We build aids to order for rehabilitation clinics. Stroke patients in upcoming trials need a soft powered glove that opens and closes their fingers during exercises.

1. It fits a right hand 160 to 185 mm long and moves the four fingers. The thumb stays free.
2. It opens the fingers from a fist (knuckle 70, middle joint 80, end joint 45 degrees) to straight in 6 s or less, with 0.25 kg resisting each fingertip.
3. It closes them again with 2 N at each fingertip, right into the fist.
4. If one finger is stiff or meets an object, the others go on, and that finger doesn't get their share of the force.
5. No joint is pushed back beyond straight. The patient can stop the glove with the other hand. A helper can free the fingers without power, pulling no more than 60 N at the load in item 2.
6. The whole glove weighs at most 500 g, with at most 200 g of that on the hand. Nothing stands more than 55 mm above the forearm or the back of the hand.
7. The wrist can still bend 15 degrees each way.
8. It runs for one hour on its battery. It charges from the clinics' regulated 12 V adapters and has a serial line to their training computer, both through 0.64 mm pins at 2.54 mm spacing.
9. It is used indoors, on skin or over a sleeve. Everything textile comes off for washing.
10. We expect 20 a year. Parts and labour should stay near €900 each, with no tooling to write off.

We are a small prototype-printing shop with a sewing bench. We can't print thermoplastic rubber, and one person assembles each glove from start to finish.

The designer's answer:

**What a straight finger asks of its drive**

The hardest moment is a straight finger with 0.25 kg at its tip. The middle fingertip lies about 110 mm ahead of the knuckle, so the knuckle needs 2.45 N × 0.11 m = 0.27 N m. An actuator on the back of the finger works about 18 mm above that joint, so it must pull 0.27 / 0.018 = 15 N. Anything that closes the finger by itself adds to this.

**How to open and close it**

| Choice | Option | Result |
|---|---|---|
| Opening | Suction in a bellows | About 95 mm² mean area × 0.1 MPa = 9.5 N, below 15 N |
| | Rigid linkage | Its pivots must be set to each hand |
| | **Cord inside a soft bellows** | Pulls enough; the wearer's joints are the pivots |
| Closing | Second cord under the finger | Lies in the grasp and needs a second drive |
| | **Spring in each bellows** | Adds nothing in the palm, but the motor works against it |
| Drive | Four motors | Four encoders, bridges and winches, which work against the price aim |
| | One spool, four fixed cords | One stiff finger could take the whole pull |
| | **One motor, shared by rings** | One winch; each finger stops on its own |
| Place | On the hand | The forearm unit is about 230 g, over the hand's 200 g |
| | **On the forearm** | Only the cords and their tube cross the wrist |

**Sharing one pull among four fingers**

The drive cord ends in a ring. A bridle through it leads to two more rings, and each of these carries one cord for two fingers. A finger that stands still passes its share of cord to the others.

The closing springs push about 15 N at a straight joint, so each finger cord pulls about 30 N. The liners in the hand housing add about 16% and the tube 5%: 4 × 30 × 1.16 × 1.05 = 146 N on the drive cord.

Ring friction spoils the sharing somewhat. At a coefficient of 0.1, half a turn gives a ratio of 1.37. If the last finger's cord must slide through both rings, the drive carries 5.6 finger pulls instead of 4.

**A winch that fits under 55 mm**

The cord winds at 3 mm radius, on a 5.2 mm core over a 4 mm shaft.

- Normal need: 146 N × 3 mm = 0.44 N m.
- Last finger sliding: 0.44 × 5.6 / 4 = 0.62 N m, or an estimated 0.65 with the stiffest finger last.
- Available: 0.6 N m at 32 rpm, and 0.7 at the 1.5 A current limit.

An 8 mm core would already need 146 × 4.4 mm = 0.64 N m in normal use. The mean stroke is 50 mm, or 2.65 turns, and the groove holds four turns side by side.

At the current limit the cord pulls 0.7 / 0.003 = 233 N. The core's wall is 0.59 mm, so its mean hoop stress is about 233 / (0.8 × 0.59) = 490 MPa. That calls for pre-hardened steel; bronze would close onto the shaft. A ball bearing at the shaft's free end takes about 84 N, and the gearbox bush the other 149 N.

Motor and shaft together are 65 mm long. Upright they would break the height limit, so they lie across the box, in 66 mm between its walls. The spool then stands right behind the cord's port.

**Letting go without power**

The gearing may hold the hand open when power fails, so a mechanical release is needed. The spool is loose on the shaft, and two pins in a bonded hub drive it. Pulling a tab outside the box draws the spool 2 mm off the pins, which engage by 1.4 mm. All four cords then run free.

At a friction of 0.15 the pull is 15 N from the pins, 22 N from the shaft and 5 N from the spring: 42 N.

**Crossing the wrist**

Bare cords would run at least 21 mm above the hand's back. A wrist moving through 30 degrees would shift them at least 21 × 0.52 = 11 mm, a fifth of the stroke, as its axis lies deeper still. They run in an 8 × 6 mm nylon tube instead, between two push-in fittings. The tube carries the cords' reaction, so the straps don't: 233 N / 22 mm² = 11 MPa. Whether soft nylon bears that in a bend without creeping has to be tested. The rings travel in its bore and the fittings'.

**Soft joints with a stop at straight**

Each finger has three bellows between nylon blocks. Each bellows holds a long, soft spring, so that its push falls only to an estimated 9 to 13 N in the fist. Two telescoping nylon tubes line the cord and guide the spring. The outer one bottoms when the joint is straight, which is the stop against bending back. Stay cords sewn along the sleeves keep them from lengthening, so a change in the bellows' length becomes bending.

**Materials and processes for twenty a year**

No moulds can be paid back, so the shells, blocks and bellows are printed.

| Pieces | Material | Process and what it asks |
|---|---|---|
| Box, hand shells, keys, port plate, cuff | PA12 | Powder printed, painted; 0.2 to 0.3 mm play |
| Finger blocks, cord guide, tensioner | PA12 | Powder printed; in the tip blocks the seats of tube and anchor meet, which lets the cords through |
| Spool guard | PA12 | Printed, then reamed in a jig |
| Bellows, hatch | Resin | Printed; bellows stand on end and drain through open hems |
| Spool | Tool steel P20 | Turned, tumbled so no edge cuts the cord |
| Clutch hub | Stainless 303 | Turned, bore broached |
| Cord anchors | Brass C360 | Turned |
| Motor bracket | Aluminium 5052-H32 | Laser-cut, one bend |
| Release slide | Stainless 304 | Laser-cut, tumbled |
| Inlays, battery retainer, pads | Acrylic, ABS, foam | Laser-cut |
| Control board | FR4 | Four layers, soldered |
| Strap, band, glove, sleeves | Fabric | Cut flat, sewn |

The motor, bearing, fittings, tube, springs, rings, battery and switches are bought.

**Keys, sensing and leads**

Open and close keys lie sunk in the lid. The stop key stands 0.8 mm proud and cuts the drive through a latch that the controller can't set. An encoder counts the stroke. A sprung tensioner rides on the cord, and its magnet tells the board when the cord goes slack; that is home, so homing pulls on no finger.

No electric cable crosses the wrist. Charging and serial leads leave the rear wall through a grommet, with a cable tie behind it.

**Assembly and washing**

1. Knot the cord into the spool and build the winch on its bracket. Put battery, winch and board into the box, then push in the tube with the cord led through it.
2. Build each finger from its root outward and lay the four roots in the hand base.
3. Splice the rings, thread the finger cords, push the hand base onto the tube and knot the cords at the tips.
4. Screw down the cord guide, close roof and lid, and add the strap and cuff.

Twelve link screws and three glove screws free the glove's textiles for washing. The forearm strap comes off with its cuff: both its ends close with hook and loop, as a loop sewn round a lug of the box would keep it on.

**Against the brief**

| Need | Verdict |
|---|---|
| 1. Hand sizes | To be tested at both ends of the range, with the room that the band's opening leaves the thumb |
| 2. Load | To be tested: 0.65 N m at worst, 0.7 available; friction decides |
| 2. Time | To be tested with the load: 2.65 turns at 32 rpm take 5.0 s, but the last few degrees can need more than the 0.6 N m that goes with that speed |
| 3. Closing | Missed: an estimated 2.6 N up to half curl, but 0.6 to 2 N in the fist; the little finger's middle joint stops at 70 to 75 degrees. The springs must push harder in the fist, and that joint's bellows stretch further; the motor then has to be sized again |
| 4. Sharing | Missed by the sum: ring friction can give a still finger 1.9 times a moving one's pull. Small pulleys must replace the rings; whether they fit the tube's bore has to be worked out |
| 5. Straight stop, stop key | To be tested on hands |
| 5. Release | Missed at worst: 42 N at the stated load, but about 60 N while the last finger's cord slides through both rings, and 64 N at the current limit. A 2:1 lever on the tab must halve that to 32 N, over twice the travel; where it can pivot, clear of the strap and its lug, has to be worked out |
| 6. Mass | To be weighed: estimated 420 g, under 190 g on the hand |
| 6. Height | Met with the present motor: box 43 + pad 3 + stop key 0.8 = 46.8 mm on the arm, and 43 mm on the hand, of 55 mm allowed |
| 7. Wrist | To be tested: the tube bends to 60 mm radius and allows 40, but band and strap must give at least 21 × 0.26 = 5.5 mm, and more for the depth of the wrist's axis, which has to be measured |
| 8. Run time | Met by the sum with the present motor: the 1 Ah pack gives 7.4 Wh / 6 W = 74 min, where 0.8 Ah would last 59 min. The box is 81 mm long to hold it. To be worked out again for the motor that closing needs |
| 8. Charging, serial | The serial plug fits: three ways at 2.54 mm for 0.64 mm pins; the computer's signal level must be asked, as the board's is 3.3 V. Charging to be tested, as the charger's regulator runs hot and an unregulated adapter would overheat it. The clinics' adapters are regulated, and the sleeve on the charging leads rules out others: it is printed "REGULATED 12 V ONLY" |
| 9. Skin, sleeve | Not shown: fabrics, foam, resin and the cuff's painted nylon need suppliers' proof for skin contact, and the fit over a sleeve a trial |
| 9. Washing | Met: the glove's textiles unscrew, and the forearm strap opens at both lugs |
| 10. Price | Not costed; one motor and printed parts without moulds serve it, but parts and hours must be added up against €900 |

Wear stays a risk as well. The elastic resin will tire, so the bellows are inspected at every service; a bending test must set when they are replaced. The gearbox bush carries most of the cord's pull and needs a life test; if its maker doesn't allow 149 N, the bracket must get a bearing of its own.

The model that follows doesn't have the stronger closing with its motor, the further-stretching bellows for the little finger, the pulleys or the release lever yet. I hold back its release until it has them all and has passed the tests named above.

design.py (build123d, millimetres) builds the pieces and their assembly, and ends with product, the parts list, where each made piece names the folder of its shop programs. Its other words: bodies: what moves as one, the first standing still; joins: how the copies of a body hold; joints: a tree, each at 0 in the pose drawn; holds_by: the pair that keeps a setting, or hand, or load; flexible: thin and springy; stops: copies that meet at the end of a range; couples: gears, screws, belts and cables; followers: pushed along until they touch; springs: their two ends; cables: drawn only; order: each copy with the way it comes from, and how far; show: about six seconds of the product at work; stands: false if it is held, hung or bolted down; mounted: what a wall, door or bench holds; along: threaded on before the wire is fixed; flexes: a piece that bends as the hinge; pushed: stays until it is moved on; slings: cloth or cord fast to two bodies; in_place: wound, tied or threaded where it sits; yearly: how many are made in a year; spec: the ratings, loads, sizes and flows of such a product; drives: what moves each axis; tools: tool points with their payload. Part 1 of 3:

FILE: design.py
"""Soft rehabilitation glove. A winch on the forearm pulls one cord into the link tube, where three rings share the pull among four finger cords;
each opens a finger against its sprung bellows, which close it again."""
import math
from collections import namedtuple
from functools import cache

from build123d import *


UP = (Align.CENTER, Align.CENTER, Align.MIN)
DOWN = (Align.CENTER, Align.CENTER, Align.MAX)
SIDES = (-1, 1)
PLAY = 0.2  # between printed pieces
LEAD = 0.3  # lead-in chamfers
BOND = 0.1  # play in a glued seat
GRIP = 0.02  # a plug's friction fit, a side
HAND_HEIGHT = 219.5  # the hand's frame above the end of the longest loose lead

# Fasteners: ISO 4762, ISO 7380, ISO 10642, heat-set inserts and screws for plastics
M2, M2_CLEAR, M2_HEAD, M2_COUNTERBORE, M2_SINK, M2_INSERT = 2, 2.4, 3.8, 4.4, 4.5, 3
M25, M25_CLEAR, M25_HEAD, M25_INSERT = 2.5, 2.9, 4.5, 3.5
M2_INSERT_L, M25_INSERT_L, WASHER_D, WASHER_T = 3, 4, 6, 0.5
TAPPING_D, TAPPING_L, TAPPING_PILOT = 2.2, 6.5, 1.7
WAFER_D, WAFER_T, WAFER_L, WAFER_SUNK = 6, 0.6, 4, 0.5  # M2 wafer head, and how far it is drawn into padded cloth
BOSS_D, POST_D = 6.5, 5

# Link tube 8 x 6 and its G1/8 push-in fittings
TUBE_D, TUBE_BORE, TUBE_STRAIGHT, TUBE_BEND_R, TUBE_BEND, TUBE_PLANE = 8, 6, 2.5, 112, 17.5, -33
PORT_D, PORT_PITCH, PORT_THREAD, PORT_WALL, PORT_INSERT = 9.73, 0.907, 6, 7, 12
FITTING_AF, FITTING_SEAT, FITTING_HEX, FITTING_NECK_D, FITTING_BODY, FITTING_H = 14, 2.5, 8, 13, 13, 17
COLLAR_D, COLLAR_T, TUBE_IN = 14, 3, 14
DRIVE_CORD_D, CORD_D, STAY_D = 0.8, 0.6, 0.5  # braided UHMWPE line of 700, 400 and 300 N
EQUALISER_D, EQUALISER_WIRE, EQUALISER_APART, EQUALISER_SPARE, BRIDLE = 4, 1, 2.4, 3, 29  # spare: from the gate to the front rings in a fist; bridle: each leg, over half a stroke
LINER_D, LANE = 2, 1.45  # in the hand housing each finger's cord runs in a PTFE liner 2 x 1
LANES = {"Little": (-LANE, 0), "Ring": (0, -LANE), "Middle": (0, LANE), "Index": (LANE, 0)}  # how the liners lie in the gate
BELL_D, BELL_L, BELL_R = 5.6, 2, 1  # the port plate's mouth keeps the drive cord off the fitting's edge

# Forearm box: origin in the middle of its lower front edge, x toward the hand
BOX_L, BOX_W, BOX_H, BOX_R, BOX_WALL, BOX_SEAM, BOX_TOP_R, BOX_FOOT_R, BOX_ROLL = 81, 70, 43, 8, 2, 24, 4.5, 3, -15
SEAM_BREAK = 0.4
SEAM_SLITS, SEAM_SLIT_H = [(-5, 19), (21.5, 27)], 0.8  # along the front
SIDE_NICK, CORNER_NICK, FOOT_NICK = (-34, (15.5, 19.5)), (-28.5, (35.5, 38)), ((24, 27), 2)  # on the base's near side, the lid's near corner and the base's front edge
LIP_H, LIP_T = 2.5, 1.2
PORT_Y, PORT_Z, PLATE_W, PLATE_Z0, PLATE_WING, TONGUE_W, TONGUE_Y, TONGUE_TOP = -17, 13, 18, 4, 2.5, 10, -19, 34
GROOVE_W, GROOVE_DEPTH, GROOVE_BACK, GROOVE_Y = 1, 0.8, 9, (-20, -12.5)
LID_SCREWS, LID_SEAT_Z, LID_BOSS_Z = [(-66, -26), (-66, 26), (-15, -12)], 40.6, 37.6
FIELDS = {"open": [(-58, -22), (-23, -21), (-21, -5), (-34, 10), (-58, -2)], "close": [(-58, 2), (-37, 13), (-47, 25), (-58, 22)]}
FIELD_R, FIELD_DEPTH, FIELD_BEVEL = 2.5, 1, 1.1
LABEL_RECESS, LABEL_DEPTH = [(-43, 28), (-20, 1), (-17, 6), (-36, 28)], 0.6
STOP_KEY, STOP_KEY_R, KEY_PROUD = [(-22, 28), (-6, 10), (-6, 28)], 2.5, 0.8
KEY_GAP, KEY_FLOAT, KEY_FLANGE, KEY_FLANGE_T, KEY_SOCKET = 0.3, 0.6, 1.2, 0.9, (4.3, 0.7)
RAIL_W, RAIL_LAP, GUSSET_T = 4.5, 2, 2.5
LAMP_AT, LAMP_SLIT = (-15, 13), (4.5, 1.4)
LUG_AT, LUG_TILT, LUG_Y, LUG_BAR, LUG_SPAN, LUG_EAR = (-43, 0, 11.5), -21, 39.7, (4, 6), 40, 4
ARM_PAD, PAD_T = (62, 56), 3

# Winch, in the box's frame
SPOOL_X, SPOOL_Z = -30, 19
MOTOR_Y, MOTOR_D, GEARBOX_L, CAN_L, ENCODER_L, MOTOR_BOSS, MOTOR_PITCH = -12.5, 20, 17, 23.5, 4.5, 7, 15
SHAFT_D, SHAFT_FLAT, SHAFT_L, SHAFT_PLAY = 4, 3.5, 20, 0.02
BRACKET_T, BRACKET_Z, BRACKET_W, FOOT_W, FOOT_Y, FOOT_PITCH, FOOT_HOLE_Y = 2, 7, 22, 35, (-32.8, -23), 28, -29.3
BRACKET_CORNER, FOOT_CORNER, MOTOR_PILOT = 3, 2, 7.2
SPOOL_Y, SPINDLE_L = -14.8, 15.1  # the shaft's free length between bracket and bearing
SPOOL_D, SPOOL_BORE, SPOOL_CORE, SPOOL_CHEEK, SPOOL_GROOVE, SPOOL_FLANGE = 17, 4.02, 5.2, 0.7, 3.4, 4.1  # four turns of cord lie side by side on the core
KNOT_R, KNOT_D, KNOT_DEPTH, KNOT_HOLE, DRILL_POINT = 4.9, 4.4, 2.2, 1.2, 118
HUB_D, HUB_BOSS, HUB_GAP = 12.5, (5.4, 0.4), 0.1
DOG_R, DOG_D, DOG_L, DOG_OUT, DOG_FIT, DOG_HOLE = 4.3, 2, 5, 1.5, 0.01, (2.3, 2)  # ISO 2338 pins
BEARING_D, BEARING_RING, BEARING_W, BEARING_SEAT = 9, 5.6, 2.5, 9.03  # 618/4, bonded in a reamed seat
GUARD_D, GUARD_BORE, GUARD_EAR, GUARD_EAR_W = 20, 17.4, 2, 6
RELEASE_X, RELEASE_T, RELEASE_W, RELEASE_TRAVEL = -44.5, 1.5, 4, 2
FORK_EDGE, FORK_TIP, FORK_W, FORK_PLAY = 8.1, 5.6, 1.5, 0.1  # edge and tip: behind the spool's axis
RELEASE_FRAME, RELEASE_RAIL, RELEASE_POST, RELEASE_PEG, RELEASE_TAB = (-6, 12), 1.6, (4, 25.5), (2.4, 2.5), (14, 13, 8)  # the window's ends; the tab's width, length and hole
TENSIONER_AT, TENSIONER_TRAVEL, TENSIONER_W, TENSIONER_BLADE, TENSIONER_HEAD, TENSIONER_STEM = (-15.3, -19.3, 15.5), 4.5, 5, (2, -2, 1.5), 2.7, (4, 15)  # heights count from the taut cord
TOWER_WALL, TOWER_FRONT, CORD_EYE, MAGNET = 1.1, -9.6, (3.2, 1.5), (2, 2)
Coil = namedtuple("Coil", "wire outside free fitted turns")
RELEASE_COIL, TENSIONER_COIL = Coil(0.4, 4, 20, 14, 9), Coil(0.3, 5, 13, 5, 5)  # they press with 3.6 and 1.2 N

# Electrics, in the box's frame
BOARD_X, BOARD_W, BOARD_Z, BOARD_T, BOARD_R, BOARD_POST_HOLE = (-61, -4), 62, 31, 1.6, 4, 7.5
BOARD_SCREWS = [(-57, -27), (-57, 27), (-9, -27), (-8.5, 5)]
KEYS = {"stop": (-11, 22.5), "open": (-42, -10), "close": (-47, 14)}
TACT_W, TACT_BODY, TACT_H, TACT_BUTTON, TACT_TRAVEL = 6, 3.5, 5, 3.5, 0.25
SOCKETS = {"Harness": (4, -16), "Battery": (3, -5.5), "Motor": (6, 7), "Switch": (2, 18.5)}  # JST PH: ways, y
PH_PITCH, PH_ENDS, PH_DEPTH, PH_H, PH_OUT = 2, 3.9, 7.6, 4.8, 2
BATTERY, BATTERY_X, BATTERY_ROOM, TAPE_T = (30, 43, 16.5), -63, 1, 1  # room: all round, for the pouch's scatter and swelling
RETAINER_Z, RETAINER_T, RETAINER_X, RETAINER_SCREWS = 20.5, 1.5, (-66, -47.5), [(-50.5, -26), (-50.5, 26)]
ROCKER_AT, ROCKER_RIM, ROCKER_CUT, ROCKER_DEPTH, ROCKER_TABS, ROCKER_TAB_L, ROCKER_TILT = (-13.5, 12.5), (15, 10.5, 1.5), (13.5, 8.5), 10.5, (0, 5), 6, 11
GROMMET_Y, GROMMET_HOLE, GROMMET_BORE, GROMMET_D, GROMMET_T = -16, 6, 4, 9, 1.5
RELIEF_BUNDLE, RELIEF_STRAP, RELIEF_HEAD = 3.3, (2.5, 1), (5, 3.6, 4.7)  # cable tie 2.5 x 100

# Hand housing, in the hand's frame: origin on top of the middle divider's front edge, x toward the fingers, y toward the thumb
HAND_PORT, FLOOR_Z, HAND_WALL = (-76.5, 0, -8), -23, 2.2
HAND_SIDE = [(HAND_PORT[0], 11.5, 3), (-58.5, 35.5, 65), (-29, 49, 18), (-21, 46.5, 0)]  # x, y, corner radius
MOUTH_X, MOUTH_Y, MOUTH_WALL, FLOOR_FRONT = -12, 39.5, 1.5, -1
DIVIDERS, DIVIDER_T, DIVIDER_TOP, DIVIDER_BACK = [(-20.5, -1), (0, 1), (20.5, -1)], 1.5, -1, -19  # y, front
RIB_X, RIB_Z, RIB_PITCH, RIB_COUNT, RIB_GROOVE, RIB_DEPTH = (-70, -28), -20.3, 2.1, 5, 0.9, 0.6
FACET_NICK = ((-21, -20), (-18.5, -16.2))  # x, z; the lowest groove runs on under it to the mouth
VENTS, VENT_H = [(-56, -31), (-28.5, -22)], 1.6
ROOF_T, VISOR_T, ROOF_RIM, ROOF_ACROSS = 2.8, 1.8, 1, (0, 12, 24, 36, 52)
ROOF_ROWS = [(-84, (5.6, 4.4, 0.8, -4.6, -15)), (-64, (8.8, 7.7, 4, -1.6, -12)), (-44, (10.4, 9.3, 6, 0.6, -9.4)), (-24, (9.6, 8.6, 5.9, 1.4, -7.6)), (-4, (6.6, 5.8, 3.6, 0.2, -7.2)), (12, (3, 2.4, 0.6, -2, -8))]
VISOR_ROWS = [(-84, (3, 2.2, -1.6, -8, -20)), (12, (12.6, 11.9, 9, 3.6, -7))]
VISOR_EDGE = [(-10, 39, 6), (6.5, 17, 6)]
CHEEK_AT, CHEEK_TILT, CHEEK_DEPTH, CHEEK_R, CHEEK_BEVEL = (-42, 27, 4.4), (-25, -3), 1.8, 7, 1.2  # bevel: run to rise
CHEEK = [(-30, 20), (-13, 0), (3, -1), (9, 2.5), (32, 31), (-10, 50)]
SPINE_X, SPINE_TOP, SPINE_W, SPINE_FOOT_Z, SPINE_FOOT_W, SPINE_NOSE = (-47.5, -3), 13.6, 16, 7.6, 27, 7
WINDOW, WINDOW_MID, WINDOW_DEPTH, WINDOW_T = [(-15, -6), (2.5, -6), (-5.5, 6), (-15, 6)], -22.5, 2.3, 1.5
HATCH_AT, HATCH_PITCH, HATCH_L, HATCH_W, HATCH_TOP_W, HATCH_H, HATCH_LEDGE = (-74.5, 0, 5.1), -7, 26, (19, 32), (14, 17), 4.8, 3
HATCH_SLIT = (1.4, 9, 1.5)  # the roof's gap at each front corner of the hatch: width, length, depth
ROOF_REAR, ROOF_FRONT = (-62, 20, 2.9, -0.1), (-21, 36, -0.6, -2.6)  # x, y, screw's seat, joint face
GUIDE_T, GUIDE_SCREW, DRUM_WALL = 1.6, (-37, 16), 1.5
GUIDE_PLAN = [(-69, 8), (-41, 29), (-24, 26), (-16, 20), (-16, 9), (4, 1.5)]
GATE_D, GATE_WEB, GATE_SOCKET, GATE_EYE = 8, 1.5, 2.5, 1.2  # where the liners start
DRUMS = {"gate": (-65.5, 9.6, 7), "outer": (-31, 20.6, 7), "middle": (-32, 0, 9)}  # the liners bend round them: x, y, radius
GLOVE_SCREWS = [(-43, -22), (-43, 22), (-17, 0)]

# Actuators: sections are width, height, bevel
CREST, VALLEY, BLOCK, FOLD_WALL = (15.4, 12.2, 3.4), (10.6, 8, 2), (14.4, 11.6, 2), 0.9
HEM, HEM_L = (12.4, 9.8, 1.6), 2.5  # a bellows' plain ends, bonded in the links' grooves
COIL_D, COIL_WIRE, COIL_PITCH = 6, 0.6, 2.5  # the spring in a bellows pushes with 14 to 15 N at a straight joint and 9 to 13 N in a fist
Telescope = namedtuple("Telescope", "stop bore pilot grade")  # the two tubes inside each spring: the stop tube and its bore, the pilot tube and its nylon
THIN, STOUT, THICK = Telescope(3, 2, 1.6, "soft"), Telescope(3.5, 2.5, 2, "hard"), Telescope(4, 2.5, 2, "hard")  # the longer the spring, the stiffer its guide
PILOT_BORE, TUBE_SEAT, WEB_BORE = 1, 2, 1.2
ROOT_BLOCK, ROOT_NECK, ROOT_FLANGE, ROOT_SOCKET = 6, (2.4, 9, 8), (1.6, 13, 11), 4
FOOT_WIDTH, FOOT_SHORT, FOOT_SCREW_DEPTH = 7, (1, 4.5), 3.8  # short: of a link's ends, and of the tip
TIP_SEAT, TIP_WALL, TIP_SLOT, TIP_SLOT_Z, TIP_STEP = 7.5, 2, (5.5, 1.2), 2.3, 2.5
ANCHOR_D, ANCHOR_L, ANCHOR_HEAD, ANCHOR_BORE = 3.4, 3, (7, 1.5), 1
KNUCKLE_GAP = (2, 0.3, 0.3, 0.6)  # between bellows and sleeve at the three joints and at the tip
SLEEVE_T, SLEEVE_R, SLEEVE_SEAM, SLEEVE_TIP, SLEEVE_SHORT = 1.5, 6, 0.2, 48, 2
TAB_W, TAB_END = 10, (5.6, -4.4)  # the tabs that lap under a finger; the outer one's end, from the middle of the corner that it wraps
Bellows = namedtuple("Bellows", "length count turn spring seats tubes")  # as printed: its length, folds and bend; its spring's free length, the depths of its two seats and its guide
BELLOWS = {"Long": Bellows(57, 12, 16, 176, (2.5, 5.5), THICK), "Ring": Bellows(48, 10, 25, 144, (2.5, 5.5), STOUT), "Little": Bellows(38, 8, 18, 112, (2.5, 2.5), THIN),
           "Bent": Bellows(38, 8, 51, 116, (5.5, 5.5), STOUT), "Index": Bellows(32, 6, 59, 104, (7, 7), THIN), "Short": Bellows(24, 5, 31, 68, (2.5, 2.5), THIN)}
Finger = namedtuple("Finger", "root splay roll pitch bellows blocks sleeve valleys drops")
# sleeve: its width, and the depths of its saddle, tabs and stall; valleys: those over the wearer's three joints, and drops: those joints below the cord
FINGERS = {
    "Little": Finger((-20, -30, -13), -7, 4, 8, ("Little", "Short", "Short"), (10, 10, 13), (17.5, 6.5, 17.5, 13.5), (5, 2, 1), (16, 14, 12)),
    "Ring": Finger((-11, -10.2, -9.8), 0, 0, 8, ("Ring", "Bent", "Short"), (18, 19, 13), (20, 10, 21, 16), (6, 5, 0), (18, 15, 14)),
    "Middle": Finger((-11, 10.2, -9.8), 1, 0, 11, ("Long", "Bent", "Short"), (19, 21, 16), (20, 10, 21, 16), (8, 5, 0), (18, 15, 14)),
    "Index": Finger((-20, 30, -13), 3, -2, 4, ("Long", "Index", "Short"), (20, 20, 14), (20, 10, 21, 16), (8, 3, 0), (18, 15, 14)),
}
LINKS, PHALANGES, JOINTS = ("root", "first link", "second link", "tip link"), ("first", "second", "tip"), ("knuckle", "middle joint", "end joint")
FREE_RANGE, CURL = (70, 80, 45), 0.55

# Textiles. A path lists the circles (y, z, radius) that the cloth's middle runs round; plus turns left, 0 is an end.
STRAP_W, STRAP_T, STRAP_CORNER = 38, 2, 6
STRAP_PATH = [(43, -28, 0), (LUG_Y, 1, 3.3), (56.4, -8, 20), (22, -66, -24), (1, -55, -40), (-LUG_Y, 1, 3.3), (-44.2, -52, -3), (-53, -3, 7), (-58.5, 7, 0)]
CUFF_X, CUFF_RUN, CUFF_IN, CUFF_OUT, CUFF_BRIDGE = (-26, 32), (-22, 36), 5, 3.2, 8  # run: along the strap under the arm
CUFF_GROOVES, CUFF_GROOVE = (20, 28), (2, 1.2)  # along the arm, ahead of the strap: where they lie round it; width, depth
BAND_T, BAND_X, BAND_FLAP, THUMB_X = 2, (-52, -10), 15, -29
BINDING_W, BINDING_T = 5, 0.5
BAND_PATH = [(14, -60, 0), (-30, -44, -16), (-36, -34, -10), (36, -34, -10), (30, -41.9, -16), (-12, -57.9, 0)]
GLOVE_T, GLOVE_X, GLOVE_FLAP, TONGUE_WIDTH, TONGUE_R = 1.5, (-51, -9), 18, 10, 6
GLOVE_PATH = [(-24, -58.25, 0), (-30, -44, -14.25), (-36, -34, -8.25), (36, -34, -8.25), (44.25, -37, 0)]
FLAP_FROM, BAND_FLAP_TO, GLOVE_FLAP_TO = 0.25, 0.6, 0.3  # how far round the lower corner a side flap starts, and round the upper one it ends
HAND_PAD = (-47.5, -11, 64)

# Loose harness, in the hand's frame: each piece from one end to the other
SPLICE, SPLICE_SIZE = ((-233, -30, -51), (-235, -32, -88)), (15, 8)
SERIAL_PLUG, SHRINK = ((-225, -35, -126), (-226, -36, -140)), ((-223, -20, -139), (-217, -14, -131))
SERIAL_TURN, BUTT_SPLICE = 75, ((-235, -33, -92), (-236, -34, -103))
MINUS_PIN, PLUS_PIN = ((-217, -14, -103), (-219, -16, -89)), ((-214, -11, -200), (-217, -14, -214))
HEADER_PITCH, HEADER_L, PIN_SIDE, PIN_L, WIRE_D, WIRE_BEND = 2.54, 14, 0.64, 6.3, 1.3, 4.5
SERIAL_LEADS = ([(-234, 11, 8), (-227, -3, -8), (-223, -14, -27), (-218, -31, -46), (-219, -40, -65), (-221, -40, -89), (-222, -37, -107)],
                [(-234, 14, 7), (-225, -1, -10), (-221, -13, -29), (-214, -32, -46), (-216, -40, -66), (-220, -39, -88), (-222, -36, -107)])
SUPPLY_LEADS = ([(-237, 18, 3), (-232, 0, -14), (-231, -14, -31)], [(-239, 18, 2), (-235, -1, -14), (-234, -14, -32)])
GREEN_LEAD = [(-238, -29, -42), (-241, -24, -38), (-239, -22, -55), (-236, -22, -93), (-230, -29, -114)]
BLACK_LEAD = ([(-237, -34, -118), (-237, -34, -132), (-233, -30, -141)], [(-215, -12, -122), (-216, -13, -112)])
RED_LEAD = ([(-232, -28, -110), (-231, -28, -138), (-228, -25, -146)], [(-210, -6, -133), (-207, -4, -147), (-208, -4, -169), (-212, -9, -191)])

# Frames
HAND = Pos(0, 0, HAND_HEIGHT)
HAND_SEAT = HAND * Pos(HAND_PORT)
TUBE = HAND_SEAT * Pos(-FITTING_H - TUBE_STRAIGHT, 0, 0) * Rot(TUBE_PLANE, 0, 0)


def tube_at(angle):
    """A frame on the link tube's middle line, so far round its bend from the hand's end."""
    return TUBE * Pos(0, 0, TUBE_BEND_R) * Rot(0, angle, 0) * Pos(0, 0, -TUBE_BEND_R)


BOX = tube_at(TUBE_BEND) * Rot(BOX_ROLL - TUBE_PLANE, 0, 0) * Pos(-FITTING_H, -PORT_Y, -PORT_Z)
LUGS = Pos(LUG_AT) * Rot(0, LUG_TILT, 0)
ACROSS = Rot(90, 0, 0)  # turns z toward the near side
ALONG = Plane.YZ.location  # turns z toward the fingers
MOTOR = Pos(SPOOL_X, MOTOR_Y, SPOOL_Z) * ACROSS
SPOOL = Pos(SPOOL_X, SPOOL_Y, SPOOL_Z) * ACROSS
SPOOL_L = SPOOL_CHEEK + SPOOL_GROOVE + SPOOL_FLANGE
HUB_AT = RELEASE_TRAVEL + SPOOL_L + HUB_GAP
HUB_L = SPINDLE_L - HUB_AT
CORD_R, CORD_Y = (SPOOL_CORE + DRIVE_CORD_D) / 2, SPOOL_Y - RELEASE_TRAVEL - SPOOL_CHEEK - SPOOL_GROOVE / 2
BEARING_Y = SPOOL_Y - SPINDLE_L
RELEASE_Z = BOX_SEAM - PLAY - RELEASE_T
POST_Y = RELEASE_FRAME[1] - RELEASE_POST[0]
GATE_X = HAND_PORT[0] + PORT_WALL
FOOT_SCREWS = [(SPOOL_X + s * FOOT_PITCH / 2, FOOT_HOLE_Y) for s in SIDES]
BOARD_TOP = BOARD_Z + BOARD_T
ROCKER = Pos(ROCKER_AT[0], BOX_W / 2, ROCKER_AT[1]) * Plane((0, 0, 0), (0, 0, 1), (0, 1, 0)).location
HATCH = Pos(HATCH_AT) * Rot(0, HATCH_PITCH, 0)
ROOT_LENGTH = ROOT_BLOCK + ROOT_NECK[0] + ROOT_FLANGE[0]


def block(x, y, z):
    """A box between two values on each axis."""
    return Solid.make_box(x[1] - x[0], y[1] - y[0], z[1] - z[0], Plane((x[0], y[0], z[0])))


def outline(corners):
    """A face through corners (x, y) or (x, y, radius)."""
    with BuildSketch(mode=Mode.PRIVATE) as plan:
        turning = sum(a[0] * b[1] - a[1] * b[0] for a, b in zip(corners, [*corners[1:], corners[0]]))
        Polygon(*[c[:2] for c in corners][::1 if turning > 0 else -1], align=None)
        for x, y, radius in (c for c in corners if len(c) > 2 and c[2]):
            fillet(plan.vertices().sort_by_distance((x, y, 0))[0], radius)
    return plan.sketch.face()


def rounded(corners, radius):
    return outline([(*c, radius) for c in corners])


def grown(face, by):
    return Face(face.outer_wire().offset_2d(by))


def both_sides(half):
    """The corners of a plan that is symmetric about the x axis."""
    return [(x, -y, *r) for x, y, *r in half] + half[::-1]


def prism(face, z0, z1):
    return Solid.extrude(Pos(0, 0, z0) * face, (0, 0, z1 - z0))


def rod(frame, diameter, x):
    """A cylinder between two values on a frame's x."""
    return Solid.make_cylinder(diameter / 2, x[1] - x[0], Plane(frame * Pos(x[0], 0, 0) * ALONG))


def middle(thickness):
    return -thickness / 2, thickness / 2


# ---------------------------------------------------------------- forearm box

def box_plan(inset=0.0):
    with BuildSketch(mode=Mode.PRIVATE) as plan:
        with Locations((-BOX_L / 2, 0)):
            RectangleRounded(BOX_L - 2 * inset, BOX_W - 2 * inset, BOX_R - inset)
    return plan.sketch.face()


def port_outline(play=0.0):
    """The port plate as seen from the hand: a square with a round-headed tongue."""
    half, tongue, top = PLATE_W / 2 + play, TONGUE_W / 2 + play, 2 * PORT_Z - PLATE_Z0 + play
    return Plane.YZ * outline([(PORT_Y - half, PLATE_Z0), (PORT_Y + half, PLATE_Z0), (PORT_Y + half, top), (TONGUE_Y + tongue, top), (TONGUE_Y + tongue, TONGUE_TOP + play, 4),
                               (TONGUE_Y - tongue, TONGUE_TOP + play, 4), (TONGUE_Y - tongue, top), (PORT_Y - half, top)])


def grommet_seat():
    """A hole on the seam of the rear wall, thinned to the grommet's groove."""
    at = Plane.YZ.offset(-BOX_L) * Pos(GROMMET_Y, BOX_SEAM)
    return [at * Solid.make_cylinder(GROMMET_HOLE / 2, GROMMET_T), at * Pos(0, 0, GROMMET_T) * Solid.make_cylinder(GROMMET_D / 2 + 1, BOX_WALL + LIP_T - GROMMET_T + PLAY)]


def make_box_base():
    wing_y, top = (PORT_Y - PLATE_W / 2 - PLATE_WING, PORT_Y + PLATE_W / 2 + PLATE_WING), 2 * PORT_Z - PLATE_Z0
    with BuildPart() as base:
        extrude(box_plan(), BOX_SEAM)
        fillet(base.faces().sort_by(Axis.Z)[0].edges(), BOX_FOOT_R)
        chamfer(base.faces().sort_by(Axis.Z)[-1].edges(), SEAM_BREAK)
        with BuildPart(mode=Mode.SUBTRACT) as room:
            add(prism(box_plan(BOX_WALL), BOX_WALL, BOX_H))
            fillet(room.faces().sort_by(Axis.Z)[0].edges(), BOX_FOOT_R - BOX_WALL)
        with BuildPart() as lip:  # locates the lid
            add(prism(box_plan(BOX_WALL), BOX_SEAM - LIP_H, BOX_SEAM))
            add(prism(box_plan(BOX_WALL + PLAY), BOX_SEAM, BOX_SEAM + LIP_H))
            chamfer(lip.faces().sort_by(Axis.Z)[-1].edges(), LEAD)
            add(prism(box_plan(BOX_WALL + PLAY + LIP_T), 0, BOX_H), mode=Mode.SUBTRACT)
            add(block((SPOOL_X - FOOT_W / 2 - 1, SPOOL_X + FOOT_W / 2 + 1), (-BOX_W, BOX_W), (0, BOX_H)), mode=Mode.SUBTRACT)
            add(block((SPOOL_X, 0), (-BOX_W, wing_y[1] + 2), (0, BOX_H)), mode=Mode.SUBTRACT)
            add(block((-BOX_L, BATTERY_X), middle(BATTERY[1] + 2 * BATTERY_ROOM), (0, BOX_H)), mode=Mode.SUBTRACT)  # the battery's way in
        for side in SIDES:  # strap lugs
            with BuildPart() as lug:
                with BuildSketch(Plane(LUGS * ALONG)):
                    with Locations((side * LUG_Y, 0)):
                        SlotOverall(LUG_BAR[1], LUG_BAR[0], rotation=90)
                extrude(amount=LUG_SPAN / 2 + LUG_EAR, both=True)
                with BuildSketch(*[Plane(LUGS * ALONG).offset(s * (LUG_SPAN + LUG_EAR) / 2) for s in SIDES]):
                    with Locations((side * (LUG_Y + BOX_W / 2 - BOX_WALL) / 2, 0)):
                        Rectangle(LUG_Y - BOX_W / 2 + BOX_WALL, LUG_BAR[1])
                extrude(amount=LUG_EAR / 2, both=True)
        for places, size, height in ((LID_SCREWS, BOSS_D, LID_BOSS_Z), (FOOT_SCREWS, BOSS_D, BRACKET_Z), (BOARD_SCREWS, POST_D, BOARD_Z), (RETAINER_SCREWS, POST_D, RETAINER_Z)):
            with Locations(*[(x, y, BOX_WALL) for x, y in places]):
                Cylinder(size / 2, height - BOX_WALL, align=UP)
        add(block((SPOOL_X - BRACKET_W / 2, SPOOL_X + BRACKET_W / 2), (FOOT_Y[1] - 2, FOOT_Y[1]), (BOX_WALL, BRACKET_Z)))  # rib under the bracket
        add(block((SPOOL_X + BRACKET_W / 2 + PLAY, SPOOL_X + FOOT_W / 2), (FOOT_Y[1] + PLAY, PORT_Y), (BOX_WALL, BRACKET_Z + BRACKET_T)))  # takes the cords' pull on the bracket
        bay = BATTERY_X + BATTERY[0] / 2 + BATTERY_ROOM
        add(block((bay, bay + 1.5), (MOTOR_Y, BATTERY[1] / 2), (BOX_WALL, 10)))  # battery's wall
        add(block((RELEASE_X - RELEASE_W / 2, RELEASE_X + RELEASE_W / 2), (POST_Y, RELEASE_FRAME[1]), (BOX_WALL, RELEASE_POST[1])))  # guides the release slide and seats its spring
        with Locations(Pos(RELEASE_X, POST_Y, RELEASE_Z + RELEASE_T / 2) * ACROSS):
            Cylinder(RELEASE_PEG[0] / 2, RELEASE_PEG[1], align=UP)
        for y in (wing_y[0] + RAIL_LAP - RAIL_W, wing_y[1] - RAIL_LAP):  # rails that take the tube's thrust on the port plate
            add(block((-PORT_WALL, 0.5 - BOX_WALL), (y, y + RAIL_W), (BOX_WALL, top)))
        clear, tail = MOTOR_D / 2 + 1, bay + 0.5  # a gusset leads that thrust on, under the motor
        gusset = [(-PORT_WALL, BOX_WALL), (-PORT_WALL, top), (SPOOL_X + clear, SPOOL_Z - clear), (tail, SPOOL_Z - clear), (tail, BOX_WALL)]
        extrude(Plane.XZ.offset(RAIL_LAP - wing_y[1]) * outline(gusset), GUSSET_T, dir=(0, 1, 0))
        add(block((-2 * BOX_WALL - PLAY, -BOX_WALL), (wing_y[0] - PLAY, wing_y[1] + PLAY), (PLATE_Z0, BOX_H)), mode=Mode.SUBTRACT)
        add(block((-BOX_WALL, 1), (PORT_Y - PLATE_W / 2 - PLAY, PORT_Y + PLATE_W / 2 + PLAY), (PLATE_Z0, BOX_H)), mode=Mode.SUBTRACT)
        for places, size, height, depth in ((LID_SCREWS, M2_INSERT, LID_BOSS_Z, 5), (FOOT_SCREWS, M25_INSERT, BRACKET_Z, 5), (BOARD_SCREWS, TAPPING_PILOT, BOARD_Z, 6), (RETAINER_SCREWS, TAPPING_PILOT, RETAINER_Z, 6)):
            with Locations(*[(x, y, height) for x, y in places]):
                Cylinder(size / 2, depth, align=DOWN, mode=Mode.SUBTRACT)
        add([block((-BOX_WALL, 0), slit, (BOX_SEAM - SEAM_SLIT_H, BOX_SEAM)) for slit in SEAM_SLITS], mode=Mode.SUBTRACT)
        add(block((SIDE_NICK[0] - GROOVE_W / 2, SIDE_NICK[0] + GROOVE_W / 2), (-BOX_W / 2, GROOVE_DEPTH - BOX_W / 2), SIDE_NICK[1]), mode=Mode.SUBTRACT)
        add(block((-BOX_WALL + GROOVE_DEPTH / 2, 0), FOOT_NICK[0], (0, FOOT_NICK[1])), mode=Mode.SUBTRACT)
        with Locations(ROCKER):  # main switch
            Box(ROCKER_CUT[0] + PLAY, ROCKER_CUT[1], 2 * BOX_WALL, mode=Mode.SUBTRACT)
        add(block((RELEASE_X - RELEASE_W / 2 - PLAY, RELEASE_X + RELEASE_W / 2 + PLAY), (BOX_W / 2 - BOX_WALL, BOX_W), (RELEASE_Z - PLAY, BOX_H)), mode=Mode.SUBTRACT)  # the release slide's way out
        add(grommet_seat(), mode=Mode.SUBTRACT)
    return base.part


def make_box_lid():
    with BuildPart() as lid:
        add(prism(box_plan(), BOX_SEAM, BOX_H))
        fillet(lid.faces().sort_by(Axis.Z)[-1].edges(), BOX_TOP_R)
        chamfer(lid.faces().sort_by(Axis.Z)[0].edges(), SEAM_BREAK)
        with BuildPart(mode=Mode.SUBTRACT) as room:
            add(prism(box_plan(BOX_WALL), 0, BOX_H - BOX_WALL))
            fillet(room.faces().sort_by(Axis.Z)[-1].edges(), BOX_TOP_R - BOX_WALL)
        with BuildPart(mode=Mode.SUBTRACT) as groove:  # runs across the top and down the front, round the port
            add(block((-GROOVE_BACK, 1), (GROOVE_Y[1] - GROOVE_W / 2, GROOVE_Y[1] + GROOVE_W / 2), (BOX_SEAM, BOX_H + 1)))
            add(block((-GROOVE_BACK, GROOVE_W - GROOVE_BACK), GROOVE_Y, (BOX_SEAM, BOX_H + 1)))
            add(block((-BOX_WALL, 1), (CORNER_NICK[0] - GROOVE_W / 2, CORNER_NICK[0] + GROOVE_W / 2), CORNER_NICK[1]))
            with BuildPart(mode=Mode.SUBTRACT) as core:
                add(prism(box_plan(GROOVE_DEPTH), 0, BOX_H - GROOVE_DEPTH))
                fillet(core.faces().sort_by(Axis.Z)[-1].edges(), BOX_TOP_R - GROOVE_DEPTH)
        extrude(port_outline(PLAY), BOX_WALL + 1, dir=(-1, 0, 0), mode=Mode.SUBTRACT)
        for name, field in FIELDS.items():  # two keys lie sunk in bevelled fields
            extrude(Pos(0, 0, BOX_H) * rounded(field, FIELD_R), -FIELD_DEPTH, taper=math.degrees(math.atan2(FIELD_BEVEL, FIELD_DEPTH)), mode=Mode.SUBTRACT)
            add(prism(grown(rounded(field, FIELD_R), 0.05 - FIELD_BEVEL), BOARD_TOP, BOX_H), mode=Mode.SUBTRACT)
        add(prism(rounded(LABEL_RECESS, 1), BOX_H - LABEL_DEPTH, BOX_H), mode=Mode.SUBTRACT)
        add(prism(grown(rounded(STOP_KEY, STOP_KEY_R), KEY_GAP), BOARD_TOP, BOX_H), mode=Mode.SUBTRACT)
        with BuildSketch(Plane.XY.offset(BOX_H)):
            with Locations(LAMP_AT):
                SlotOverall(*LAMP_SLIT)
        extrude(amount=-BOX_WALL, mode=Mode.SUBTRACT)
        with Locations(*[(x, y, BOX_H - BOX_WALL) for x, y in LID_SCREWS]):
            Cylinder(BOSS_D / 2, BOX_H - BOX_WALL - LID_BOSS_Z, align=DOWN)
        with Locations(*[(x, y, BOX_H) for x, y in LID_SCREWS]):
            CounterBoreHole(M2_CLEAR / 2, M2_COUNTERBORE / 2, BOX_H - LID_SEAT_Z, BOX_H - LID_BOSS_Z)
        add(grommet_seat(), mode=Mode.SUBTRACT)
    return lid.part


def make_port_plate():
    half = PLATE_W / 2 + PLATE_WING
    with BuildPart() as plate:
        extrude(port_outline(), BOX_WALL + PLAY, dir=(-1, 0, 0))
        add(block((-2 * BOX_WALL - PLAY, -BOX_WALL - PLAY), (PORT_Y - half, PORT_Y + half), (PLATE_Z0, 2 * PORT_Z - PLATE_Z0)))
        with Locations(Plane.YZ * Pos(PORT_Y, PORT_Z)):
            Cylinder(PLATE_W / 2 - 1, PORT_WALL, align=DOWN)
            Cylinder((PORT_INSERT + 2) / 2, PORT_WALL + BELL_L, align=DOWN)
            Cylinder((PORT_INSERT + BOND) / 2, PORT_WALL, align=DOWN, mode=Mode.SUBTRACT)  # for the G1/8 insert
            with Locations((0, 0, -PORT_WALL)):  # the insert's shoulder, with a bell mouth for the cord
                Cylinder(BELL_D / 2, BELL_L, align=DOWN, mode=Mode.SUBTRACT)
        fillet(plate.faces().sort_by(Axis.X)[0].inner_wires()[0].edges(), BELL_R)
    return plate.part


def key_cap(name, face, top):
    """A key that floats: the lid guides it and catches its flange, and its socket lies loose on the switch's button."""
    button, flange = BOARD_TOP + TACT_H, BOX_H - BOX_WALL - KEY_FLOAT
    with BuildPart() as key:
        add(prism(face, flange, top))
        fillet(key.faces().sort_by(Axis.Z)[-1].edges(), (top - flange) / 5)
        add(prism(grown(face, KEY_FLANGE), flange - KEY_FLANGE_T, flange))
        with Locations((*KEYS[name], button - KEY_SOCKET[1])):
            Cylinder(BOSS_D / 2, flange - button + KEY_SOCKET[1], align=UP)
            Cylinder(KEY_SOCKET[0] / 2, KEY_SOCKET[1], align=UP, mode=Mode.SUBTRACT)
    return key.part


def make_stop_key():
    return key_cap("stop", rounded(STOP_KEY, STOP_KEY_R), BOX_H + KEY_PROUD)


def make_field_key(name):
    return key_cap(name, grown(rounded(FIELDS[name], FIELD_R), -FIELD_BEVEL - KEY_GAP), BOX_H - FIELD_DEPTH)


def make_arm_pad():
    with BuildPart() as pad:
        with BuildSketch():
            RectangleRounded(*ARM_PAD, BOX_R - BOX_FOOT_R)
        extrude(amount=PAD_T)
    return pad.part


# ---------------------------------------------------------------- winch

def make_motor_bracket():
    """Origin on the motor's axis, in the face that it seats on."""
    foot, near, ears, t = BRACKET_Z - SPOOL_Z, FOOT_Y[0] - MOTOR_Y, FOOT_Y[1] - MOTOR_Y, BRACKET_T
    with BuildPart() as bracket:
        extrude(Plane.YZ * outline([(near, foot), (0, foot, 2 * t), (0, BRACKET_W / 2), (-t, BRACKET_W / 2), (-t, foot + t, t), (near, foot + t)]), BRACKET_W / 2, both=True)
        fillet(bracket.edges().filter_by(Axis.Y).group_by(Axis.Z)[-1], BRACKET_CORNER)
        add(prism(rounded([(-FOOT_W / 2, near), (FOOT_W / 2, near), (FOOT_W / 2, ears), (-FOOT_W / 2, ears)], FOOT_CORNER), foot, foot + t))
        with Locations(*[(x - SPOOL_X, y - MOTOR_Y, foot) for x, y in FOOT_SCREWS]):
            Cylinder(M25_CLEAR / 2, t, align=UP, mode=Mode.SUBTRACT)
        with Locations(Plane.XZ.offset(t)):
            Hole(MOTOR_PILOT / 2, t)
            with GridLocations(MOTOR_PITCH, 0, 2, 1):
                CounterSinkHole(M2_CLEAR / 2, M2_SINK / 2, t, 90)
    return bracket.part


def drilled(frame, diameter, depth):
    """A blind hole down a frame's z, with its drill's point."""
    point = diameter / 2 / math.tan(math.radians(DRILL_POINT / 2))
    return [frame * Pos(0, 0, -depth) * Solid.make_cylinder(diameter / 2, depth), frame * Pos(0, 0, -depth - point) * Solid.make_cone(0, diameter / 2, point)]


DOGS = [(0, s * DOG_R) for s in SIDES]


def make_spool():
    """Winds the drive cord in one layer. The hub's two pins turn it; drawn off them, it runs free on the greased shaft."""
    with BuildPart() as spool:
        Cylinder(SPOOL_D / 2, SPOOL_L, align=UP)
        with BuildSketch(Plane.XY.offset(SPOOL_CHEEK)):
            Circle(SPOOL_D)
            Circle(SPOOL_CORE / 2, mode=Mode.SUBTRACT)
        extrude(amount=SPOOL_GROOVE, mode=Mode.SUBTRACT)
        with Locations((0, 0, SPOOL_L)):
            CounterSinkHole(SPOOL_BORE / 2, SPOOL_BORE / 2 + PLAY, SPOOL_L, 90)
        add(drilled(Pos(KNOT_R, 0, SPOOL_L), KNOT_D, KNOT_DEPTH), mode=Mode.SUBTRACT)  # the cord's stopper knot lies here, clear of shaft and pins
        with Locations((KNOT_R, 0, SPOOL_L)):
            Hole(KNOT_HOLE / 2, SPOOL_FLANGE)
        for x, y in DOGS:
            add(drilled(Pos(x, y, SPOOL_L), *DOG_HOLE), mode=Mode.SUBTRACT)
    return spool.part


def make_clutch_hub():
    """Its D-shaped bore is bonded on the motor's shaft, and it carries the two pins that drive the spool."""
    with BuildPart() as hub:
        Cylinder(HUB_D / 2, HUB_L - HUB_BOSS[1], align=UP)
        Cylinder(HUB_BOSS[0] / 2, HUB_L, align=UP)  # only the bearing's inner ring meets this boss
        with BuildSketch():
            Circle(SHAFT_D / 2)
            with Locations((SHAFT_FLAT - SHAFT_D / 2 + SHAFT_PLAY, 0)):
                Rectangle(SHAFT_D, SHAFT_D, align=(Align.MIN, Align.CENTER), mode=Mode.SUBTRACT)
        extrude(amount=HUB_L, mode=Mode.SUBTRACT)
        with Locations(*DOGS):
            Hole((DOG_D - DOG_FIT) / 2)
    return hub.part


FORK_Y = (SPOOL_Y - RELEASE_TRAVEL - SPOOL_L - FORK_PLAY, SPOOL_Y - RELEASE_TRAVEL - SPOOL_L + SPOOL_FLANGE + FORK_PLAY)  # the gap that takes the spool's flange


def make_release_slide():
    """Pulled by its tab outside the far wall, it draws the spool off its pins, which lets all four cords go, with or without power."""
    left, right, edge, tip = RELEASE_X - RELEASE_W / 2, RELEASE_X + RELEASE_W / 2, SPOOL_X - FORK_EDGE, SPOOL_X - FORK_TIP
    heel, (near, far), half = MOTOR_Y - BRACKET_T - RELEASE_TRAVEL, RELEASE_FRAME, RELEASE_W / 2 + PLAY
    tab, rail = BOX_W / 2 + 2 * PLAY, half + RELEASE_RAIL
    side = [(RELEASE_W / 2, near - RELEASE_T * 2, 0.5), (rail, near - RELEASE_T * 2, 1), (rail, far + RELEASE_T * 2, 1), (RELEASE_W / 2, far + RELEASE_T * 2, 0.5),
            (RELEASE_W / 2, tab, 0), (RELEASE_TAB[0] / 2, tab, 2), (RELEASE_TAB[0] / 2, tab + RELEASE_TAB[1], 5)]
    fork = [(left, FORK_Y[0], 2), (edge - FORK_W, FORK_Y[0] - FORK_W), (tip, FORK_Y[0] - FORK_W), (tip, FORK_Y[0]), (edge, FORK_Y[0]), (edge, FORK_Y[1]), (tip, FORK_Y[1]),
            (tip, FORK_Y[1] + FORK_W), (edge, FORK_Y[1] + FORK_W), (edge, heel), (right, heel, 1)]
    peg, root = RELEASE_PEG[0] / 2, near + RELEASE_PEG[1]
    window = [(-half, near), (-peg, near), (-peg, root), (peg, root), (peg, near), (half, near), (half, far), (-half, far)]
    with BuildPart() as slide:
        extrude(outline([*fork, *((RELEASE_X + x, y, r) for x, y, r in side), *((RELEASE_X - x, y, r) for x, y, r in side[::-1])]), RELEASE_T)
        add(prism(outline([(RELEASE_X + x, y) for x, y in window]), 0, RELEASE_T), mode=Mode.SUBTRACT)
        with Locations((RELEASE_X, tab + RELEASE_TAB[1] / 2)):
            Hole(RELEASE_TAB[2] / 2)
    return slide.part


def make_tensioner():
    """Rides on the drive cord. When that goes slack, its spring pushes it down: it takes up the slack, and its magnet leaves the board's sensor."""
    (thickness, bottom, top), eye = TENSIONER_BLADE, DRIVE_CORD_D / 2
    with BuildPart() as tensioner:
        add(block(middle(thickness), middle(TENSIONER_W), (bottom, top)))
        add(block(middle(thickness), middle(CORD_EYE[0]), (eye - CORD_EYE[1], eye)), mode=Mode.SUBTRACT)
        add(block(middle(TENSIONER_W), middle(TENSIONER_W), (top, TENSIONER_HEAD)))
        with Locations((0, 0, TENSIONER_STEM[1])):
            Cylinder(TENSIONER_STEM[0] / 2, TENSIONER_STEM[1] - TENSIONER_HEAD, align=DOWN)
            chamfer(tensioner.faces().sort_by(Axis.Z)[-1].edges(), PLAY)
            Cylinder((MAGNET[0] + BOND) / 2, MAGNET[1], align=DOWN, mode=Mode.SUBTRACT)
    return tensioner.part


def make_spool_guard():
    """Carries the shaft's bearing, the tensioner and the release slide's fork. It shrouds the spool's flanges all round, so that a slack cord stays between them.
    Origin on the axis, at the bearing's inner face; z away from the motor."""
    foot, ear, boxed = BRACKET_Z + BRACKET_T - SPOOL_Z, BEARING_Y - FOOT_HOLE_Y, (Pos(SPOOL_X, BEARING_Y, SPOOL_Z) * ACROSS).inverse()
    tower, well, roof = boxed * Pos(TENSIONER_AT), TENSIONER_W + 2 * PLAY, TENSIONER_HEAD + TENSIONER_COIL.fitted
    back, front, floor = SPOOL_X - TENSIONER_AT[0], TOWER_FRONT - TENSIONER_AT[0], BRACKET_Z + BRACKET_T + PLAY - TENSIONER_AT[2]
    with BuildPart() as guard:
        with BuildSketch(Plane.XY.offset(-SPINDLE_L)):
            Circle(GUARD_D / 2)
            Rectangle(GUARD_D, GUARD_D, align=(Align.CENTER, Align.MAX))
        extrude(amount=SPINDLE_L + BEARING_W)
        add(block(middle(FOOT_W), (-FOOT_W, foot), middle(FOOT_W)), mode=Mode.SUBTRACT)
        add(block(middle(FOOT_W), (foot, foot + GUARD_EAR), (ear - GUARD_EAR_W / 2, BEARING_W)))
        add(tower * block((back, front), middle(well + 2 * TOWER_WALL), (floor, roof + TOWER_WALL)))
        Cylinder(GUARD_BORE / 2, SPINDLE_L, align=DOWN, mode=Mode.SUBTRACT)
        add(block(middle(FOOT_W), (foot, foot + BRACKET_T / 2), (-SPINDLE_L, BRACKET_T - SPINDLE_L)), mode=Mode.SUBTRACT)  # clears the bracket's bend
        add(tower * block(middle(well), middle(well), (floor, TENSIONER_HEAD)), mode=Mode.SUBTRACT)
        with Locations(tower):
            Cylinder(well / 2 - BOND, roof, align=UP, mode=Mode.SUBTRACT)
            Cylinder(TENSIONER_STEM[0] / 2 + PLAY, TENSIONER_STEM[1], align=UP, mode=Mode.SUBTRACT)
        add(tower * block((back, front), middle(CORD_EYE[0]), (-DRIVE_CORD_D, CORD_EYE[1] - DRIVE_CORD_D / 2)), mode=Mode.SUBTRACT)  # the cord is threaded through before the guard slides on
        add(boxed * block((RELEASE_X, SPOOL_X), (FORK_Y[0] - FORK_W - PLAY, MOTOR_Y), (RELEASE_Z - PLAY, BOX_SEAM)), mode=Mode.SUBTRACT)  # the fork fills this slot
        with Locations((0, 0, BEARING_W)):
            CounterSinkHole(BEARING_SEAT / 2, BEARING_SEAT / 2 + LEAD, BEARING_W, 90)
        with Locations(*[Plane.ZX.offset(foot) * Pos(ear, x - SPOOL_X) for x, y in FOOT_SCREWS]):
            Cylinder(M25_CLEAR / 2, GUARD_EAR, align=UP, mode=Mode.SUBTRACT)
    return guard.part


BOARD_OUTLINE = [(x, y, BOARD_R) for x, y in ((BOARD_X[0], -BOARD_W / 2), (BOARD_X[1], -BOARD_W / 2), (BOARD_X[1], BOARD_W / 2), (BOARD_X[0], BOARD_W / 2))]
RETAINER_ARM = (RETAINER_SCREWS[0][0] - 3.5, RETAINER_SCREWS[1][1] + 3.5, BATTERY[1] / 2 - 4)  # its rear edge, its end, the plate's edge
RETAINER_OUTLINE = both_sides([(RETAINER_X[0], RETAINER_ARM[2], 3), (RETAINER_ARM[0], RETAINER_ARM[2], 2), (*RETAINER_ARM[:2], 2), (RETAINER_X[1], RETAINER_ARM[1], 2)])


def make_control_board():
    with BuildPart() as board:
        extrude(outline(BOARD_OUTLINE), BOARD_T)
        with Locations(*BOARD_SCREWS):
            Hole(M2_CLEAR / 2)
        with Locations(LID_SCREWS[2]):
            Hole(BOARD_POST_HOLE / 2)
    return board.part


def make_battery_retainer():
    with BuildPart() as retainer:
        extrude(outline(RETAINER_OUTLINE), RETAINER_T)
        with Locations(*RETAINER_SCREWS):
            Hole(M2_CLEAR / 2)
    return retainer.part

# ---------------------------------------------------------------- hand housing

@cache
def under(rows, drop=0.0):
    """All that lies under an arched surface, lowered by drop. A row gives x and the heights at ROOF_ACROSS."""
    wires = []
    for x, heights in rows:
        arch = [Vector(x, y, z - drop) for y, z in zip(ROOF_ACROSS, heights)]
        arch = [Vector(x, -p.Y, p.Z) for p in arch[:0:-1]] + arch
        feet = [arch[-1], Vector(x, arch[-1].Y, 2 * FLOOR_Z), Vector(x, arch[0].Y, 2 * FLOOR_Z), arch[0]]
        wires.append(Wire([Edge.make_spline(arch, parameters=[p.Y for p in arch]), *(Edge.make_line(a, b) for a, b in zip(feet, feet[1:]))]))
    return Solid.make_loft(wires)


ROOF, VISOR = tuple(ROOF_ROWS), tuple(VISOR_ROWS)
ROOF_SCREWS = [(x, s * y, seat, face) for x, y, seat, face in (ROOF_REAR, ROOF_FRONT) for s in SIDES]


def hatch_plan(inset=0.0):
    return outline(both_sides([(inset, HATCH_W[0] / 2 - inset), (HATCH_L - inset, HATCH_W[1] / 2 - inset)]))


def root_place(name):
    """A root's frame in the hand's: origin in the middle of its front face."""
    return Pos(FINGERS[name].root) * Rot(0, 0, FINGERS[name].splay)


def finger_place(name):
    """The plane that a finger curls in; the outer ones lean toward the palm's middle."""
    return root_place(name) * Rot(FINGERS[name].roll, 0, 0)


def make_hand_base():
    plan = outline(both_sides([*HAND_SIDE, (MOUTH_X, MOUTH_Y + MOUTH_WALL)]))
    floor, edge = FLOOR_Z + HAND_WALL, DIVIDERS[-1][0] + DIVIDER_T / 2
    with BuildPart() as base:
        add(prism(plan, FLOOR_Z, SPINE_TOP))
        chamfer(base.faces().sort_by(Axis.Z)[0].edges(), 0.6)
        add(prism(grown(plan, -HAND_WALL), floor, SPINE_TOP), mode=Mode.SUBTRACT)
        add(block((MOUTH_X - 2 * HAND_WALL, 0), (-MOUTH_Y, MOUTH_Y), (floor, SPINE_TOP)), mode=Mode.SUBTRACT)
        with Locations(Plane.YZ.offset(HAND_PORT[0]) * Pos(HAND_PORT[1:])):
            Cylinder(PLATE_W / 2 - 1, PORT_WALL, align=UP)
        add(under(ROOF, ROOF_T + PLAY), mode=Mode.INTERSECT)
        with BuildPart(mode=Mode.SUBTRACT):  # grooves along the cheeks
            for k in range(RIB_COUNT):
                add(block(RIB_X, (-BOX_W, BOX_W), (RIB_Z + k * RIB_PITCH, RIB_Z + k * RIB_PITCH + RIB_GROOVE)))
            add([block(x, middle(2 * BOX_W), z) for x, z in (FACET_NICK, ((RIB_X[1], MOUTH_X - MOUTH_WALL), (RIB_Z, RIB_Z + RIB_GROOVE)))])
            add(prism(grown(plan, -RIB_DEPTH), FLOOR_Z, 0), mode=Mode.SUBTRACT)
        with BuildPart(mode=Mode.SUBTRACT):  # slits under the cheeks
            for span in VENTS:
                add(block(span, (-MOUTH_Y - 10, MOUTH_Y + 10), (FLOOR_Z, SPINE_TOP)))
            add(under(ROOF, ROOF_T + PLAY + VENT_H), mode=Mode.SUBTRACT)
        add(block((MOUTH_X - 1, FLOOR_FRONT), (-edge, edge), (FLOOR_Z, floor)))
        for s in SIDES:  # the outer bellows dip over the floor's edge
            add(block((MOUTH_X - 2, 0), sorted((s * edge, s * MOUTH_Y)), (FLOOR_Z, floor)), mode=Mode.SUBTRACT)
        for y, front in DIVIDERS:
            extrude(Plane.XZ.offset(-y) * outline([(DIVIDER_BACK - 9 * bool(y), floor), (FLOOR_FRONT, floor), (front, floor + 2), (front, DIVIDER_TOP, 1), (DIVIDER_BACK - 9 * bool(y), DIVIDER_TOP)]), DIVIDER_T / 2, both=True)
        for name, finger in FINGERS.items():  # bulkheads, notched for the roots' necks
            length, width, height = ROOT_NECK
            span, low = (PLAY - ROOT_BLOCK - length, -ROOT_BLOCK), floor - finger.root[2]
            across = (-10, 10) if abs(finger.root[1]) < edge else sorted(math.copysign(1, finger.root[1]) * y for y in (-10, 20))  # the outer ones reach the shell
            add(root_place(name) * block(span, across, (low, height / 2)) & prism(grown(plan, -HAND_WALL / 2), FLOOR_Z, 0))
            add(root_place(name) * block(span, (-width / 2 - PLAY, width / 2 + PLAY), (-height / 2, height)), mode=Mode.SUBTRACT)
        for name, (x, y, radius) in DRUMS.items():  # the liners are laid round these from above; the outer ones end behind the roots
            with BuildPart():
                with Locations(*[(x, side, floor) for side in sorted({-y, y})]):
                    Cylinder(radius, DIVIDER_TOP - floor, align=UP)
                    Cylinder(radius - DRUM_WALL, DIVIDER_TOP - floor, align=UP, mode=Mode.SUBTRACT)
                if name == "outer":
                    split(bisect_by=Plane.YZ.offset(x), keep=Keep.BOTTOM)
        gate = Pos(GATE_X, *HAND_PORT[1:])  # four eyes, and ahead of them the socket that the liners end in
        add(rod(gate, GATE_D, (0, GATE_WEB + GATE_SOCKET)))
        add([rod(gate, 2 * LANE + LINER_D + PLAY, (GATE_WEB, GATE_WEB + GATE_SOCKET)), *(rod(gate * Pos(0, *lane), GATE_EYE, (0, GATE_WEB)) for lane in LANES.values())], mode=Mode.SUBTRACT)
        for x, y, top, size, depth in [*((x, y, face, M2_INSERT, 5) for x, y, seat, face in ROOF_SCREWS[:2]), *((GUIDE_SCREW[0], s * GUIDE_SCREW[1], DIVIDER_TOP, TAPPING_PILOT, 6) for s in SIDES)]:
            with Locations((x, y, top)):
                Cylinder(BOSS_D / 2, top - floor, align=DOWN)
                Cylinder(size / 2, depth, align=DOWN, mode=Mode.SUBTRACT)
        with Locations(*[(x, y, FLOOR_Z) for x, y in GLOVE_SCREWS]):  # open at the top: the screws go deeper as the cloth settles
            Cylinder(BOSS_D / 2, M25_INSERT_L + 2, align=UP)
            Cylinder(M25_INSERT / 2, M25_INSERT_L + 3, align=UP, mode=Mode.SUBTRACT)
        with Locations(Plane.YZ.offset(HAND_PORT[0]) * Pos(HAND_PORT[1:])):
            Cylinder((PORT_INSERT + BOND) / 2, PORT_WALL, align=UP, mode=Mode.SUBTRACT)  # for the G1/8 insert
    return base.part


def make_hand_roof():
    plan = prism(outline(both_sides([*HAND_SIDE, *VISOR_EDGE])), FLOOR_Z, 2 * SPINE_TOP)
    with BuildPart() as roof:
        for rows in (ROOF, VISOR):
            with BuildPart() as crown:
                add(plan & under(rows))
                fillet(crown.faces().filter_by(GeomType.BSPLINE).sort_by(SortBy.AREA)[-1].edges(), ROOF_RIM)
        with BuildSketch(Plane.XY.offset(SPINE_FOOT_Z)):
            add(outline(both_sides([(SPINE_X[0], SPINE_FOOT_W / 2), (SPINE_X[1] + SPINE_NOSE, SPINE_FOOT_W / 2 - 2)])))
        with BuildSketch(Plane.XY.offset(SPINE_TOP)):
            add(outline(both_sides([(SPINE_X[0] + 1, SPINE_W / 2), (SPINE_X[1], SPINE_W / 2)])))
        loft()
        add([under(ROOF, ROOF_T), under(VISOR, VISOR_T)], mode=Mode.SUBTRACT)
        with BuildPart(mode=Mode.SUBTRACT) as cheeks:  # sunk, with a bevelled border
            slope, cheek = Pos(CHEEK_AT) * Rot(*CHEEK_TILT, 0), rounded(CHEEK, CHEEK_R)
            add(Solid.make_loft([(slope * Pos(0, 0, z) * grown(cheek, CHEEK_BEVEL * z)).outer_wire() for z in (-4, 2)]))
            add(under(ROOF, CHEEK_DEPTH), mode=Mode.SUBTRACT)
            mirror(about=Plane.XZ)
        for turn in (0, 180):
            add(Pos(WINDOW_MID, 0) * Rot(0, 0, turn) * prism(rounded(WINDOW, 0.8), SPINE_TOP - WINDOW_DEPTH, SPINE_TOP), mode=Mode.SUBTRACT)
        add(HATCH * prism(hatch_plan(0.5), -2, 0))  # the hatch's ledge
        add([HATCH * prism(hatch_plan(-PLAY), 0, 2 * HATCH_H), HATCH * prism(hatch_plan(HATCH_LEDGE), -HATCH_H, 0)], mode=Mode.SUBTRACT)
        with Locations(*[HATCH * Pos(HATCH_L + HATCH_SLIT[0] / 2, s * (HATCH_W[1] - HATCH_SLIT[1]) / 2, -HATCH_SLIT[2]) for s in SIDES]):
            Box(*HATCH_SLIT[:2], 2 * HATCH_H, align=UP, mode=Mode.SUBTRACT)
        for x, y, seat, face in ROOF_SCREWS:
            with Locations((x, y, face)):
                Cylinder(BOSS_D / 2, seat - face, align=UP)
                Cylinder(BOSS_D / 2 + 0.3, 3, align=DOWN, mode=Mode.SUBTRACT)
                Cylinder(M2_CLEAR / 2, seat - face, align=UP, mode=Mode.SUBTRACT)
            with Locations((x, y, seat)):
                Cylinder(M2_COUNTERBORE / 2, SPINE_TOP, align=UP, mode=Mode.SUBTRACT)
    return roof.part


def make_hatch():
    """A window over the cords' gate."""
    with BuildPart() as hatch:
        with BuildSketch():
            add(hatch_plan())
        with BuildSketch(Plane.XY.offset(HATCH_H)):
            add(outline(both_sides([(3.5, HATCH_TOP_W[0] / 2), (HATCH_L, HATCH_TOP_W[1] / 2)])))
        loft()
        chamfer(hatch.faces().sort_by(Axis.Z)[-1].edges(), 0.5)
        add(prism(hatch_plan(HATCH_LEDGE + PLAY), -1.5, 0))
        add(prism(hatch_plan(HATCH_LEDGE + 2.5), -1.5, 1.5), mode=Mode.SUBTRACT)
        with BuildSketch(Plane.XY.offset(HATCH_H)):
            with Locations(*[(HATCH_L / 2 + 1.5, s * HATCH_TOP_W[0] / 4) for s in SIDES]):
                RectangleRounded(HATCH_L - 8, 4.6, 1.6)
        extrude(amount=-1.1, taper=35, mode=Mode.SUBTRACT)
    return hatch.part


def make_roof_inlay():
    with BuildPart() as inlay:
        extrude(grown(rounded(WINDOW, 0.8), -0.15), WINDOW_T)
    return inlay.part
